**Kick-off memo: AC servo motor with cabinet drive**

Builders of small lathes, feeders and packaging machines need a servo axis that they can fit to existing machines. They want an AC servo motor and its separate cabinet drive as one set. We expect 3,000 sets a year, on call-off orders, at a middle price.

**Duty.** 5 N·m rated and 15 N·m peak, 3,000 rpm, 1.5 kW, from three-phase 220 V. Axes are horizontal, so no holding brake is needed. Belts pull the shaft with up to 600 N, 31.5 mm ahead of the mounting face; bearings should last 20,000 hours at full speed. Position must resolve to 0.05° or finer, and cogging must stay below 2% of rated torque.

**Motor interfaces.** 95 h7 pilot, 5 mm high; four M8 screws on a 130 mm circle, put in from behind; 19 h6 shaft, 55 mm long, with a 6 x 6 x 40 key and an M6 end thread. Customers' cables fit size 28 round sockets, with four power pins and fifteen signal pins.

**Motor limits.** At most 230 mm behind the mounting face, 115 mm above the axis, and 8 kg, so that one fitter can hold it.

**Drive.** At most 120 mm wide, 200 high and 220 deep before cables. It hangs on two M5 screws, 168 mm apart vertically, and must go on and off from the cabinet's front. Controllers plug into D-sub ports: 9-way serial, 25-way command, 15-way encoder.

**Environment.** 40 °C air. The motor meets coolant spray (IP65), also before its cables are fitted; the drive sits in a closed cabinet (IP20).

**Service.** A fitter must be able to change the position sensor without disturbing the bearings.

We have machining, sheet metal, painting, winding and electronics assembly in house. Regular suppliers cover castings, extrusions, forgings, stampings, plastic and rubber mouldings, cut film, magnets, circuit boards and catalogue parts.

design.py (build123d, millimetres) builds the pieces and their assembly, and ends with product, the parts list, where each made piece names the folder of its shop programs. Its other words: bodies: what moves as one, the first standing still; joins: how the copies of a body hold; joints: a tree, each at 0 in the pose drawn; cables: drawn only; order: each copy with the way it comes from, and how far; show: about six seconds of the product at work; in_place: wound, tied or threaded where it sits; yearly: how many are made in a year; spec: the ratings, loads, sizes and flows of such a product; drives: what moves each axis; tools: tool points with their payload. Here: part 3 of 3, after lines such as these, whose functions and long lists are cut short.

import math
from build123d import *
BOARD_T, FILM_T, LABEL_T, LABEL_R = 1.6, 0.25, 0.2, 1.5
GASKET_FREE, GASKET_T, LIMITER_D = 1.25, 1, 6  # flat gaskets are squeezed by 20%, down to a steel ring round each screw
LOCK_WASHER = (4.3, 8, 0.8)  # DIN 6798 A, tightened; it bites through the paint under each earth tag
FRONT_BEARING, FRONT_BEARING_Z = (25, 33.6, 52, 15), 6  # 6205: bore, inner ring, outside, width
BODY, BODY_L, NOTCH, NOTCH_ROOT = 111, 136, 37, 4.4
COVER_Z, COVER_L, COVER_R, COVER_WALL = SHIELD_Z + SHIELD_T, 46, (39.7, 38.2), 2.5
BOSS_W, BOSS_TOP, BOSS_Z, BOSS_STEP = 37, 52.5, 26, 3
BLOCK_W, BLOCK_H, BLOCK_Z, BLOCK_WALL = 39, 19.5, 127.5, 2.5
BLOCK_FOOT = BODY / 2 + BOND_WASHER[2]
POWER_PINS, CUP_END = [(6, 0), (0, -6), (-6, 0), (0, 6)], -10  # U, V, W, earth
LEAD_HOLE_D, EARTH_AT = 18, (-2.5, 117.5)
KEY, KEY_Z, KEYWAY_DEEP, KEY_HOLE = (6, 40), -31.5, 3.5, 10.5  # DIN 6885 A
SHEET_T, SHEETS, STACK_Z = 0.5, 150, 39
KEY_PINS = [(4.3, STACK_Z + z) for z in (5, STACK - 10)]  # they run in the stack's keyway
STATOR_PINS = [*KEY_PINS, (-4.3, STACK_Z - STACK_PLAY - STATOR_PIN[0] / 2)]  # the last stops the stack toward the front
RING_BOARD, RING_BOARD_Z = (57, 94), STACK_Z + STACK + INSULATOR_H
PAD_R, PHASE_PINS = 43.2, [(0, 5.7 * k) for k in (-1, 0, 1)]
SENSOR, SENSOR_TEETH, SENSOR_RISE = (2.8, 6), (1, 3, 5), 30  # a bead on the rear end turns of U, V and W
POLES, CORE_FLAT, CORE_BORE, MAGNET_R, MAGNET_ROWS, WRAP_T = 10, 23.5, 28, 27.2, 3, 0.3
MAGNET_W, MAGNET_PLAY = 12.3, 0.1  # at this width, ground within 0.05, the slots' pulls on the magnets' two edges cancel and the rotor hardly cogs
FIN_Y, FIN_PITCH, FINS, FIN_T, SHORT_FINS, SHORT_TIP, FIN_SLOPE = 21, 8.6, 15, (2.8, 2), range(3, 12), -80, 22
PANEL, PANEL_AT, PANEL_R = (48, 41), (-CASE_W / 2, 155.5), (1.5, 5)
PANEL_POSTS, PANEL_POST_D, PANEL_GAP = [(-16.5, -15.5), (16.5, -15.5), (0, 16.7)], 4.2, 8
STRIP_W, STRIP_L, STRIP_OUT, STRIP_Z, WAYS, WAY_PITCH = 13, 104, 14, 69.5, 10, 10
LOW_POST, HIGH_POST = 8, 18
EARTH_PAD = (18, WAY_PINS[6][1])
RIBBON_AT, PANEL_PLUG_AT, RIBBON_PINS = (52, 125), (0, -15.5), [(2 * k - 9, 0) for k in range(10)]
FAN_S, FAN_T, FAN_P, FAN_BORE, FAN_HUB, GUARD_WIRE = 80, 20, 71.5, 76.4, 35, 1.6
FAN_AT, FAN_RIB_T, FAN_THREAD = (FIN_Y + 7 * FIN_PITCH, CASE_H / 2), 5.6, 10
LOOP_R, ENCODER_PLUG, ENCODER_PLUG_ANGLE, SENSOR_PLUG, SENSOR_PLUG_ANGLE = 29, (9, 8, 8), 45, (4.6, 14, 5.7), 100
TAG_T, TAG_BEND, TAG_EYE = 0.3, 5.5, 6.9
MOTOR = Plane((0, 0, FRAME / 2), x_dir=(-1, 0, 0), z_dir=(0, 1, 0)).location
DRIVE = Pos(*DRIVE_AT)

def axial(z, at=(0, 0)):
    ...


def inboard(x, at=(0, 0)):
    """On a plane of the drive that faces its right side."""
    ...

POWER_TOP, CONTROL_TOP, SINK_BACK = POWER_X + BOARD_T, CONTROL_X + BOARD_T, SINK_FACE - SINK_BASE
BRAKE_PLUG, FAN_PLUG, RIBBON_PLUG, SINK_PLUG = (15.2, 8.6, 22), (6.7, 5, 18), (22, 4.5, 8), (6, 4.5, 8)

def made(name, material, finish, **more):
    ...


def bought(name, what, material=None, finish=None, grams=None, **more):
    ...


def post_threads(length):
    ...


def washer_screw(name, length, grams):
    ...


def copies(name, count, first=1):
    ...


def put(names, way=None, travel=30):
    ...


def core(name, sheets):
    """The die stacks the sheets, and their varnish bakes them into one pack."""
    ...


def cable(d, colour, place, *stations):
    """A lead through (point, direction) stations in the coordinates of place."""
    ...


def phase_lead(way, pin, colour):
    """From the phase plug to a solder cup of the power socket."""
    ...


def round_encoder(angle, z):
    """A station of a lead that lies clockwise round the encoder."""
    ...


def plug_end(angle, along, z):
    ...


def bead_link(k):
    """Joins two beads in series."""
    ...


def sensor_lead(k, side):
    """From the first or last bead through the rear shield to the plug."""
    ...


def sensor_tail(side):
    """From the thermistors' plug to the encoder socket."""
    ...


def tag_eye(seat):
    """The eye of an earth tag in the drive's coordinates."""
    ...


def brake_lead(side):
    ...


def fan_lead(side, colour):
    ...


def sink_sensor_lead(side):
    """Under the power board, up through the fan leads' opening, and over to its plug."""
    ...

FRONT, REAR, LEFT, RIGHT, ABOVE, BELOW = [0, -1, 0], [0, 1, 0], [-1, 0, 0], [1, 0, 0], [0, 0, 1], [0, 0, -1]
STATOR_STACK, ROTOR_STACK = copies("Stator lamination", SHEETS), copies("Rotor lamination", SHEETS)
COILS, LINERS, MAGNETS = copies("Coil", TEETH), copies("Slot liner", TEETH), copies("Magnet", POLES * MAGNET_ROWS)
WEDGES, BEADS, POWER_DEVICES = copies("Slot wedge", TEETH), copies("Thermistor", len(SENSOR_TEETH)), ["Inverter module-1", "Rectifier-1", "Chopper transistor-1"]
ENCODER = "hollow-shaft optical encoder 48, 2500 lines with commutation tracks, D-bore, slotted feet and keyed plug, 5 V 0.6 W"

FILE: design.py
STRIP = "barrier terminal strip with guard, 10 ways, 10 mm pitch, angled pins, 300 V 20 A"
FAN = "axial fan with brushless motor, 80 x 80 x 20, 12 V 1.8 W, 52 m3/h"
D_SUBS = {"Command port": "D-sub socket, 25 ways, angled, with jack posts", "Encoder port": "D-sub socket, 15 ways high density, angled, with jack posts",
          "Serial port": "D-sub socket, 9 ways, angled, with jack posts"}
LACING_R, SIGNAL_CUPS, POWER_CUPS = RING_BOARD[0] / 2 - 1, BOSS_TOP + GASKET_T + CUP_END, BLOCK_FOOT + BLOCK_H + GASKET_T + CUP_END

product = {
    "name": "AC servo motor, 110 frame, 1.5 kW, with drive",
    "yearly": 3000,
    "pieces": {
        **made("Housing", "aluminium 6063-T6", "black paint"),
        **made("Front flange", "aluminium A380", "aluminium", inside="black paint"),  # it is painted black all over but for its machined faces
        **made("Rear shield", "aluminium A380", "black paint"),
        **made("Encoder cover", "aluminium A380", "#e0302c paint"),
        **made("Connector block", "aluminium A380", "black paint"),
        **made("Block gasket", "rubber NBR", "black rubber"),
        **made("Socket cap", "rubber NBR", "#303032 rubber"),
        **made("Motor label", "PET", "white plastic"),
        **made("Stator lamination", "electrical steel M400-50A", "grey steel"),
        **made("Slot liner", "PET", "#e8e0c8 plastic", flexible=True),  # class F laminate of polyester film between aramid papers
        **made("Slot wedge", "PBT-GF30 V0", "#e6e2d6 plastic"),
        **made("End insulator", "PBT-GF30 V0", "#e6e2d6 plastic"),
        **made("Coil", "copper", "copper", flexible=True),
        **made("Connection board", "FR4", "green plastic"),
        **made("Shaft", "steel C45", "bright steel"),
        **made("Rotor lamination", "electrical steel M400-50A", "grey steel"),
        **made("Balance ring", "aluminium 6061-T6", "aluminium"),
        **made("Heat sink", "aluminium 6063-T6", "aluminium"),
        **made("Drive cover", "steel DC01", "#1e1e20 paint"),
        **made("Insulating sheet", "PC V0", "black plastic"),
        **made("Power board", "FR4", "green plastic"),
        **made("Control board", "FR4", "green plastic"),
        **made("Display board", "FR4", "green plastic"),
        **made("Keypad", "silicone", "#404044 rubber"),
        **made("Overlay", "PET", "#4a9cc4 plastic"),
        **made("Drive label", "PET", "#d8d8d8 plastic"),
        **made("Warning label", "PET", "#d8d8d8 plastic"),
        **bought("Magnet", f"NdFeB N38SH loaf magnet 25 x {MAGNET_W} x 3.7, nickel plated", "neodymium", "nickel", 7.9),
        **bought("Rotor wrap", "resin-impregnated glass banding tape 0.3", "fabric", "#c9b56a plastic", 7, flexible=True),
        **bought("Key", "parallel key DIN6885 A 6 x 6 x 40 with jacking hole, steel C45", "steel C45", "bright steel", 10.5),
        **bought("Front bearing inner ring", "BEARING 6205"),  # both bearings are sealed and greased for life, with C3 play
        **bought("Front bearing outer ring", "BEARING 6205"),
        **bought("Rear bearing inner ring", "BEARING 6204"),
        **bought("Rear bearing outer ring", "BEARING 6204"),
        **bought("Bore circlip", "bore circlip DIN 472 52 x 2, groove 55 x 2.15", "spring steel", "blackened spring steel", 8.8, flexible=True),
        **bought("Shaft circlip", "shaft circlip DIN 471 25 x 1.2, groove 23.9 x 1.3", "spring steel", "blackened spring steel", 1.8, flexible=True),
        **bought("Core circlip", "shaft circlip DIN 471 28 x 1.5, groove 26.6 x 1.6", "spring steel", "blackened spring steel", 2.9, flexible=True),
        **bought("Bearing shim", "shim ring DIN 988 42 x 52 x 0.15", "steel", "bright steel", 0.9),
        **bought("Stator pin", "ISO2338 4x8"),
        **bought("Wave washer", "wave spring washer for bearing 6204, 46.6 x 39.2 x 0.6, 3.5 high free, 90 N at 2.2", "spring steel", "bright steel", 2.3, flexible=True),
        **bought("Shaft seal", "rotary shaft seal 22 x 38 x 6 with dust lip, NBR", "rubber", "black rubber", 8),
        **bought("Shield O-ring", "ORING 98x1.5"),
        **bought("Cover O-ring", "ORING 72x1.5"),
        **bought("Thermistor", "PTC winding thermistor 130 C, DIN 44081, double insulated, with leads", "ceramic", "blue plastic", 0.3),
        **bought("Thermistor plug", "keyed wire-to-wire plug and receptacle, 2 ways, 1.5 mm pitch, 1 A", "PA6", "white plastic", 0.4),
        **bought("Phase header", "keyed side-entry header, 3 ways, 5.7 mm pitch, 600 V 23 A", "PA6-GF30 V0", "black plastic", 1.5),
        **bought("Phase plug", "keyed latching plug with crimped contacts, 3 ways, 5.7 mm pitch, 600 V 23 A", "PA6-GF30 V0", "black plastic", 2.5),
        **bought("Encoder case", ENCODER, "aluminium", "dark grey plastic", 85),
        **bought("Encoder hub", ENCODER, "steel", "bright steel", 25),
        **bought("Power socket", "circular flange socket, size 28, 4 pins, 500 V 25 A", "PA6-GF30", "black plastic", 30),
        **bought("Encoder socket", "circular flange socket, size 28, 15 pins, 5 A", "PA6-GF30", "black plastic", 28),
        **bought("Earth tag", "solder tag M4, tail bent up 90 deg", "brass, tinned", "tinned", 0.15),
        **bought("Earth screw", "ISO7045 M4x6"),
        **bought("Earth stud", "STUD M4x8"),
        **bought("Earth nut", "ISO4032 M4"),
        **bought("Toothed washer", "serrated lock washer DIN 6798 A 4.3", "spring steel", "zinc steel", 0.15),
        **bought("Bonding washer", "serrated lock washer DIN 6798 A 3.2, stainless", "stainless steel 304", "bright steel", 0.06),
        **bought("Limiter ring", "shim ring DIN 988 3 x 6 x 1, stainless", "stainless steel 304", "bright steel", 0.17),
        **bought("Shield screw", "ISO4762 M5x16", finish="zinc steel"),
        **bought("Encoder cover screw", "ISO4762 M4x10", finish="zinc steel"),
        **bought("Encoder hub screw", "ISO4762 M4x12"),
        **bought("Encoder foot screw", "ISO7045 M3x6"),
        **washer_screw("Block screw", 30, 1.9),
        **washer_screw("Socket screw", 10, 1),
        **bought("Top screw", "ISO7045 M3x8", finish="zinc steel"),
        **bought("Bottom screw", "ISO10642 M3x8", finish="zinc steel"),
        **bought("Device screw", "ISO7045 M3x10"),
        **bought("Sink thermistor screw", "ISO7045 M3x6"),
        **bought("Board screw", "ISO7045 M3x6"),
        **bought("Fan screw", "ISO7045 M3x30"),
        **bought("Resistor screw", "ISO7045 M3x6"),
        **bought("Panel standoff", "STANDOFF M3x8"),
        **bought("Short standoff", "brass board spacer M3 x 8 with 6 mm stud, hexagon 5.5", "brass", "brass", 1.8, threads=post_threads(LOW_POST)),
        **bought("Long standoff", "brass board spacer M3 x 18 with 6 mm stud, hexagon 5.5", "brass", "brass", 4, threads=post_threads(HIGH_POST)),
        **bought("Inverter module", "IGBT inverter module STGIPS30C60-H, 600 V 30 A, all six inputs active high", "epoxy", "black plastic", 14),
        **bought("Rectifier", "three-phase bridge rectifier GUO40-12NO1, 40 A", "epoxy", "black plastic", 9),
        **bought("Chopper transistor", "IGBT 650 V 30 A, fully insulated TO-3PF", "epoxy", "black plastic", 6),
        **bought("Bus capacitor", "snap-in electrolytic capacitor 390 uF 400 V, 30 x 35", "aluminium", "black plastic", 38),
        **bought("Barrier strip", STRIP, "PBT-GF30 V0", "black plastic", 38),
        **bought("Terminal", STRIP, "brass", "nickel", 2),
        **bought("Terminal guard", STRIP, "PC V0", "#e4e4e4 plastic", 3),
        **{k: v for name, what in D_SUBS.items() for k, v in (bought(name, what, "PBT-GF30 V0", "#38383a plastic", 7) | bought(name + " shell", what, "steel", "nickel", 5)).items()},
        **bought("Stacking header", "stacking pin header 2x10, 2.54 mm pitch, 3 A", "PA6", "black plastic", 2),
        **bought("Stacking socket", "pin socket 2x10, 2.54 mm pitch, 3 A", "PA6", "black plastic", 2),
        **bought("Resistor plug", "keyed header and plug with screw clamps, 2 ways, 7.62 mm pitch, 630 V 12 A", "PA6", "green plastic", 5),
        **bought("Fan plug", "keyed header and plug with push-in clamps, 2 ways, 2.5 mm pitch, 3 A", "PA6", "white plastic", 1),
        **bought("Sink thermistor", "NTC thermistor 10k in a ring lug M3, double insulated, with leads", "brass, tinned", "tinned", 1),
        **bought("Sink thermistor plug", "keyed header and plug, 2 ways, 2 mm pitch, 2 A", "PA6", "white plastic", 0.3),
        **bought("Ribbon plug", "keyed header and plug, 10 ways, 2 mm pitch, 2 A", "PA6", "white plastic", 1),
        **bought("Display", "LED display, five digits of 7.6 mm, red, common cathode", "epoxy", "#77716f plastic", 4),
        **bought("Lamp", "tower LED 2.4 mm, red, 20 mA", "epoxy", "#a8806c plastic", 0.2),
        **bought("Key switch", "tactile switch 6 x 6 x 5, through-hole, 2.6 N", "PA6", "black plastic", 0.3),
        **bought("Fan frame", FAN, "pbt, glass-filled", "black plastic", 38),
        **bought("Fan rotor", FAN, "pbt, glass-filled", "dark grey plastic", 26),
        **bought("Fan guard", "wire finger guard 80", "steel", "chrome", 16),
        **bought("Braking resistor", "aluminium-housed braking resistor 50 ohm 60 W with thermal fuse", "aluminium", "aluminium", 85),
        **bought("Grommet", "rubber sleeve grommet 5.5 x 4.5 x 7", "rubber", "black rubber", 0.2),
    },
    "bodies": {
        "frame": ["Housing-1"],
        "rotor": ["Shaft-1", "Key-1", *ROTOR_STACK, *MAGNETS, "Rotor wrap-1", *copies("Balance ring", 2), "Front bearing inner ring-1", "Rear bearing inner ring-1",
                  "Shaft circlip-1", "Core circlip-1", "Encoder hub-1", "Encoder hub screw-1"],
        "impeller": ["Fan rotor-1"],
    },
    # The motor's screws, but for the earth screw, and those of fan and resistor are bought with a locking patch on the thread
    "joins": [
        # The housing is heated and shrunk on over a 200 C retaining compound, which also fills the keyway round the pins. Above 70 to 100 C, where the shrink is gone,
        # the bond passes the heat and bears 15 N m with 0.013 MPa; key pins, shoulder and stop pin hold the stack without it. Only the shrink is listed
        *[[sheet, "Housing-1", "press"] for sheet in STATOR_STACK],
        *[[a, b, "glue"] for stack in (STATOR_STACK, ROTOR_STACK) for a, b in zip(stack, stack[1:])],  # bonding varnish
        *[[part, "Shaft-1", "press"] for part in [*ROTOR_STACK, *copies("Balance ring", 2), "Key-1", "Front bearing inner ring-1", "Rear bearing inner ring-1"]],
        # Each magnet is bedded in epoxy on the edges of fifty sheets; only the joints at its two ends are listed
        *[[a, b, "glue"] for a, b in zip(["Balance ring-1"] * POLES + MAGNETS, MAGNETS + ["Balance ring-2"] * POLES)],
        *[["Rotor wrap-1", name, "glue"] for name in MAGNETS],
        *[[name, "Connection board-1", "solder"] for name in COILS],
        ["End insulator-1", STATOR_STACK[0], "glue"], ["End insulator-2", STATOR_STACK[-1], "glue"],  # impregnating resin
        *[[liner, end, "glue"] for liner in LINERS for end in copies("End insulator", 2)],  # the same resin, in their laps
        *[[wedge, liner, "glue"] for wedge, liner in zip(WEDGES, LINERS)],
        *[[name, COILS[tooth], "glue"] for name, tooth in zip(BEADS, SENSOR_TEETH)],  # laced on and impregnated with the winding; the lacing is not drawn
        ["Phase header-1", "Connection board-1", "solder"], ["Phase plug-1", "Phase header-1", "snap"],
        ["Connection board-1", "End insulator-2", "glue"], ["Thermistor plug-1", "Rear shield-1", "glue"],
        *[[pin, "Housing-1", "press"] for pin in copies("Stator pin", len(STATOR_PINS))], ["Shaft seal-1", "Front flange-1", "press"], ["Motor label-1", "Housing-1", "glue"],
        ["Terminal guard-1", "Barrier strip-1", "press"],
        *[[name, "Power board-1", "solder"] for name in [*POWER_DEVICES, *copies("Bus capacitor", 3), *copies("Terminal", WAYS),
                                                        "Stacking header-1", "Resistor plug-1", "Fan plug-1", "Sink thermistor plug-1"]],
        *[[name, "Control board-1", "solder"] for name in ["Command port-1", "Encoder port-1", "Serial port-1", "Stacking socket-1", "Ribbon plug-1"]],
        *[[name, "Display board-1", "solder"] for name in ["Display-1", *copies("Lamp", 2), *copies("Key switch", 4), "Ribbon plug-2"]],
        *[[name, "Drive cover-1", "press"] for name in [*copies("Panel standoff", 3), "Earth stud-1"]],  # self-clinching; their heads are not drawn
        *[[name, "Heat sink-1", "press"] for name in copies("Grommet", 2)],
        ["Overlay-1", "Drive cover-1", "glue"], ["Drive label-1", "Drive cover-1", "glue"],
        ["Warning label-1", "Heat sink-1", "glue"], ["Insulating sheet-1", "Heat sink-1", "glue"],
    ],
    "joints": [
        {"name": "shaft", "type": "hinge", "on": "frame", "moves": "rotor", "at": list(axial(FRONT_BEARING_Z + FRONT_BEARING[3] / 2).position), "axis": FRONT},
        {"name": "fan", "type": "hinge", "on": "frame", "moves": "impeller", "at": list(inboard(SHORT_TIP - FAN_T / 2, FAN_AT).position), "axis": LEFT},
    ],

    # 108 turns a phase, five pole pairs, winding factor 0.933 and 0.79 mWb a pole give 0.84 N m/A when hot: 5 N m at 6 A, 15 N m at 18 A.
    # At 3000 rpm these take 170 V and 205 V between the lines, of the 220 V that the bus gives.
    "drives": [{"joint": "shaft", "by": [STATOR_STACK[SHEETS // 2], MAGNETS[POLES]], "rated": 5, "peak": 15, "speed": 18000, "brake": False},
               {"joint": "fan", "by": ["Fan frame-1", "Fan rotor-1"], "rated": 0.003, "peak": 0.005, "speed": 18000, "brake": False}],
    "tools": [{"on": "Shaft-1", "at": list(axial(KEY_Z).position), "payload_kg": 5}],  # a pulley or coupling on the shaft end
    # Rails, with source, voltage and current:
    #   mains R, S, T     barrier strip, three phases, 220 V, 8 A -> three 10 A fuses -> rectifier with varistor -> precharge relay -> bus, 311 V, 1170 uF,
    #                     which its bleeder brings under 60 V in four minutes
    #   bus               -> inverter module (6 A, 18 A peak) -> strip U, V, W; -> 2 A time-lag fuse -> resistor plug and leads -> braking resistor
    #                     with its thermal fuse -> chopper (7.6 A pulses, 1.1 A rms at most; a shorted chopper draws 6.2 A and blows the fuse)
    #   control r, t      barrier strip, 220 V, a 1 A fuse at each terminal -> 12 V, 0.85 A: fan (fan plug and leads), relay coil, and by the stacking header the control board
    #   5 V, 1 A          control board -> encoder (CN2), display board (ribbon); 3.3 V, 0.3 A -> processor, receivers
    #   3.3 V, 0.5 A      power board, from 12 V -> current sensors, isolators
    #   15 V, 0.2 A       from the bus -> gate drives, and 5 V for their side of the isolators
    #   24 V              the machine's own, at CN1 -> four inputs of 5 mA; four clamped Darlington outputs of 50 mA for ready, alarm, arrived and a brake's relay
    # The heat sink's thermistor reaches the processor by its plug and the stacking header, and trips the drive at 85 C. The winding's three are in series.
    # The motor takes U, V, W and earth at its power socket, and gives encoder and thermistor signals at the encoder socket, for CN2.
    # The two cables between motor and drive belong to the installation: the set stands as delivered, with its sockets capped.
    # The processor's firmware, which closes the current, speed and position loops, is not part of this design
    # The machine's stop button opens the stop input on CN1, which trips the timer's break input and shuts all six gates.
    # With the processor in reset or the control supply lost, the isolators fall low, which holds the six gates and the chopper off.
    # Earth runs from the strip to a screw of its own on the heat sink, from a second screw to the cover's stud, and from the power socket to the housing,
    # and on through four toothed washers between bare faces to the connector block.
    # The spare length of the motor's four power leads, which is folded into the block after plugging, is not drawn
    "cables": [
        *[phase_lead(way, pin, colour) for way, pin, colour in zip(PHASE_PINS, POWER_PINS, ("red", "yellow", "blue"))],
        cable(1.8, "green", MOTOR, ((EARTH_AT[0] + TAG_BEND, BODY / 2 + LOCK_WASHER[2] + TAG_EYE, EARTH_AT[1]), (-3, 5, 4)), ((0, POWER_CUPS, BLOCK_Z - POWER_PINS[3][1]), (-3, 5, 4))),
        cable(4, "grey", MOTOR, plug_end(ENCODER_PLUG_ANGLE, -ENCODER_PLUG[1] / 2, BOSS_Z), *[round_encoder(-55 * k, BOSS_Z) for k in range(5)],
              ((-4, SIGNAL_CUPS, COVER_Z + BOSS_Z), (0.4, 1, 0))),
        sensor_lead(0, 0.5), bead_link(0), bead_link(1), sensor_lead(2, -0.5), sensor_tail(0.5), sensor_tail(-0.5),
        brake_lead(1), brake_lead(-1), fan_lead(1, "black"), fan_lead(-1, "red"), sink_sensor_lead(1), sink_sensor_lead(-1),
        cable(2.6, "green", DRIVE, ((POWER_TOP, *EARTH_PAD), (1, 0, 0)), ((POWER_TOP + 11, 25, 46), (0, 1, -0.8)), ((POWER_TOP + 11, 45, 42), (0, 1, 0)),
              ((POWER_TOP + 11, 90, 48), (0, 1, 0)), (tag_eye(1), (0, 1, 0))),
        # The cover's earth lead and the ribbon are long enough to lay the cover beside the drive
        cable(2.6, "green", DRIVE, (tag_eye(3), (0, 1, 0)), ((-8, 75, 50), (0, 0.3, 1)), ((-8, 100, 80), (0, 1, 0)), ((-8, 125, 50), (0, 0.3, -1)), (tag_eye(2), (0, 1, 0))),
        cable(1, "grey", DRIVE, ((PANEL_AT[0], PANEL_GAP + BOARD_T + RIBBON_PLUG[2], PANEL_AT[1] + PANEL_PLUG_AT[1]), (0, 1, 0)), ((-14, 50, 165), (0, 1, 0)),
              ((-14, 95, 165), (0, 1, 0)), ((-14, 105, 155), (0, 0, -1)), ((-14, 95, 145), (0, -1, 0)), ((-10, 65, 145), (0, -1, 0)),
              ((CONTROL_TOP + RIBBON_PLUG[2] + 7, RIBBON_AT[0], RIBBON_AT[1] + 7), (0, 0, -1)), ((CONTROL_TOP + RIBBON_PLUG[2], *RIBBON_AT), (-1, 0, 0))),
    ],
    "order": [
        put("Housing-1"), put(copies("Stator pin", len(KEY_PINS)), BELOW),
        {"group": "stator", "steps": [
            core("stator core", STATOR_STACK), put("@stator core"), put(LINERS, REAR, 85), put("End insulator-1", FRONT), put("End insulator-2", REAR),
            *[{"put": [name], "in_place": "wound"} for name in COILS], put(WEDGES, REAR, 100), put(BEADS, REAR), put("Connection board-1", REAR), put("Phase header-1", REAR)]},
        put("@stator", FRONT, 130), put(f"Stator pin-{len(STATOR_PINS)}", BELOW),
        {"group": "rotor and flange", "steps": [
            put("Shaft-1"), put("Balance ring-1", REAR, 150), core("rotor core", ROTOR_STACK), put("@rotor core", REAR, 140),
            *[put(MAGNETS[row * POLES:(row + 1) * POLES], REAR, 80) for row in range(MAGNET_ROWS)], put("Balance ring-2", REAR, 70), put("Core circlip-1", REAR, 70),
            {"put": ["Rotor wrap-1"], "in_place": "wound"}, put(["Rear bearing inner ring-1", "Rear bearing outer ring-1"], REAR, 50),
            {"group": "flange", "steps": [put("Front flange-1"), put("Bearing shim-1", REAR), put(["Front bearing inner ring-1", "Front bearing outer ring-1"], REAR),
                                          put("Bore circlip-1", REAR), put("Shield O-ring-1", REAR)]},
            put("@flange", FRONT, 90), put("Shaft circlip-1", FRONT, 70), put("Shaft seal-1", FRONT, 70)]},
        put("@rotor and flange", FRONT, 180), put(copies("Shield screw", 4), FRONT),
        {"group": "rear shield", "steps": [put("Rear shield-1"), put("Wave washer-1", FRONT), put("Shield O-ring-2", FRONT), put("Cover O-ring-1", REAR)]},
        put("@rear shield", REAR, 50), put(copies("Shield screw", 4, 5), REAR),
        put("Toothed washer-1", ABOVE), put("Earth tag-1", ABOVE), put("Earth screw-1", ABOVE), put("Phase plug-1", ABOVE),
        put("Block gasket-1", ABOVE), put(copies("Bonding washer", 4), ABOVE), put("Connector block-1", ABOVE),
        # A cap's tether is bent open, its foot pulled over the socket's back and its plug pushed in
        {"group": "power socket", "steps": [put("Power socket-1"), {"put": ["Socket cap-1"], "in_place": "opened"}, put(copies("Limiter ring", 4), BELOW)]},
        put("@power socket", ABOVE), put(copies("Block screw", 4), ABOVE, 60),
        put("Thermistor plug-1", REAR), put(["Encoder case-1", "Encoder hub-1"], REAR), put("Encoder hub screw-1", REAR),
        # Phasing: 3 A from U to V holds the rotor on a pole, the encoder's case is turned in its slots until its U track switches, and its feet are screwed down
        put(copies("Encoder foot screw", 2), REAR, 40), put("Encoder cover-1", REAR, 50), put(copies("Encoder cover screw", 4), REAR, 60),
        {"group": "encoder socket", "steps": [put("Encoder socket-1"), {"put": ["Socket cap-2"], "in_place": "opened"}, put(copies("Limiter ring", 4, 5), BELOW)]},
        put("@encoder socket", ABOVE, 60), put(copies("Socket screw", 4), ABOVE, 40),
        put("Key-1", ABOVE), put("Motor label-1", ABOVE),
        {"group": "drive", "steps": [
            put("Heat sink-1"), put("Insulating sheet-1", RIGHT, 60), put(copies("Grommet", 2), RIGHT), put(copies("Short standoff", 9), RIGHT),
            put("Sink thermistor-1", RIGHT), put("Sink thermistor screw-1", RIGHT),
            # The power devices go into the board one by one, and are soldered on a jig that has the heat sink's holes and the standoffs' height
            {"group": "power board", "steps": [put("Power board-1"), put(["Barrier strip-1", *copies("Terminal", WAYS)], RIGHT),
                                               put([*copies("Bus capacitor", 3), "Stacking header-1", "Resistor plug-1", "Fan plug-1", "Sink thermistor plug-1"], RIGHT),
                                               *[put(name, LEFT) for name in POWER_DEVICES]]},
            # They are bedded on the milled face in 0.05 of thermal paste and screwed down through the board's openings; the paste is not drawn
            put("@power board", RIGHT, 60), put(copies("Device screw", 4), RIGHT, 45), put(copies("Long standoff", 5), RIGHT), put(copies("Board screw", 4), RIGHT, 45),
            {"group": "control board", "steps": [put("Control board-1"), *[put([f"{name}-1", f"{name} shell-1"], RIGHT) for name in D_SUBS], put("Ribbon plug-1", RIGHT),
                                                 put("Stacking socket-1", LEFT)]},
            put("@control board", RIGHT, 45), put(copies("Board screw", 5, 5), RIGHT),
            *[put(copies(name, 2, 2), FRONT) for name in ("Toothed washer", "Earth tag", "Earth screw")],
            put("Braking resistor-1", LEFT, 60), put(copies("Resistor screw", 2), LEFT, 60),
            put(["Fan frame-1", "Fan rotor-1"], LEFT), put("Fan guard-1", LEFT), put(copies("Fan screw", 4), LEFT, 45),
            {"group": "cover", "steps": [
                put("Drive cover-1"), put(copies("Panel standoff", 3), FRONT), put("Earth stud-1", BELOW),
                put("Toothed washer-4", ABOVE), put("Earth tag-4", ABOVE), put("Earth nut-1", ABOVE), put("Keypad-1", REAR),
                {"group": "display board", "steps": [put("Display board-1"), put(["Display-1", *copies("Lamp", 2), *copies("Key switch", 4)], FRONT), put("Ribbon plug-2", REAR)]},
                put("@display board", REAR), put(copies("Board screw", 3, 10), REAR), put("Overlay-1", FRONT), put("Drive label-1", RIGHT)]},
            {"put": ["@cover"], "path": [[0, -20, 0], [80, 0, 0]]}, put(copies("Top screw", 2), ABOVE), put(copies("Bottom screw", 2), BELOW),
            put("Terminal guard-1", FRONT), put("Warning label-1", FRONT)]},
        put("@drive", LEFT),
    ],
    "show": [{"move": {"shaft": 90, "fan": 360}, "seconds": 0.8}, {"move": {"shaft": 180, "fan": 720}, "seconds": 0.8},
             {"move": {"shaft": -180, "fan": 1260}, "seconds": 1.2}, {"move": {"shaft": 1080, "fan": 2700}, "seconds": 3.2, "steady": True}],
    "spec": {
        "grams": 9300,
        "volts": 220, "watts": 1500,
        "mates": [["Front flange-1", "PCD 130"], ["Shaft-1", "M6"]],
        "loads": [{"joint": "shaft", "newton_metres": 15}, {"on": "Shaft-1", "newtons": 600, "way": BELOW, "at": list(axial(KEY_Z).position)}],
    },
}
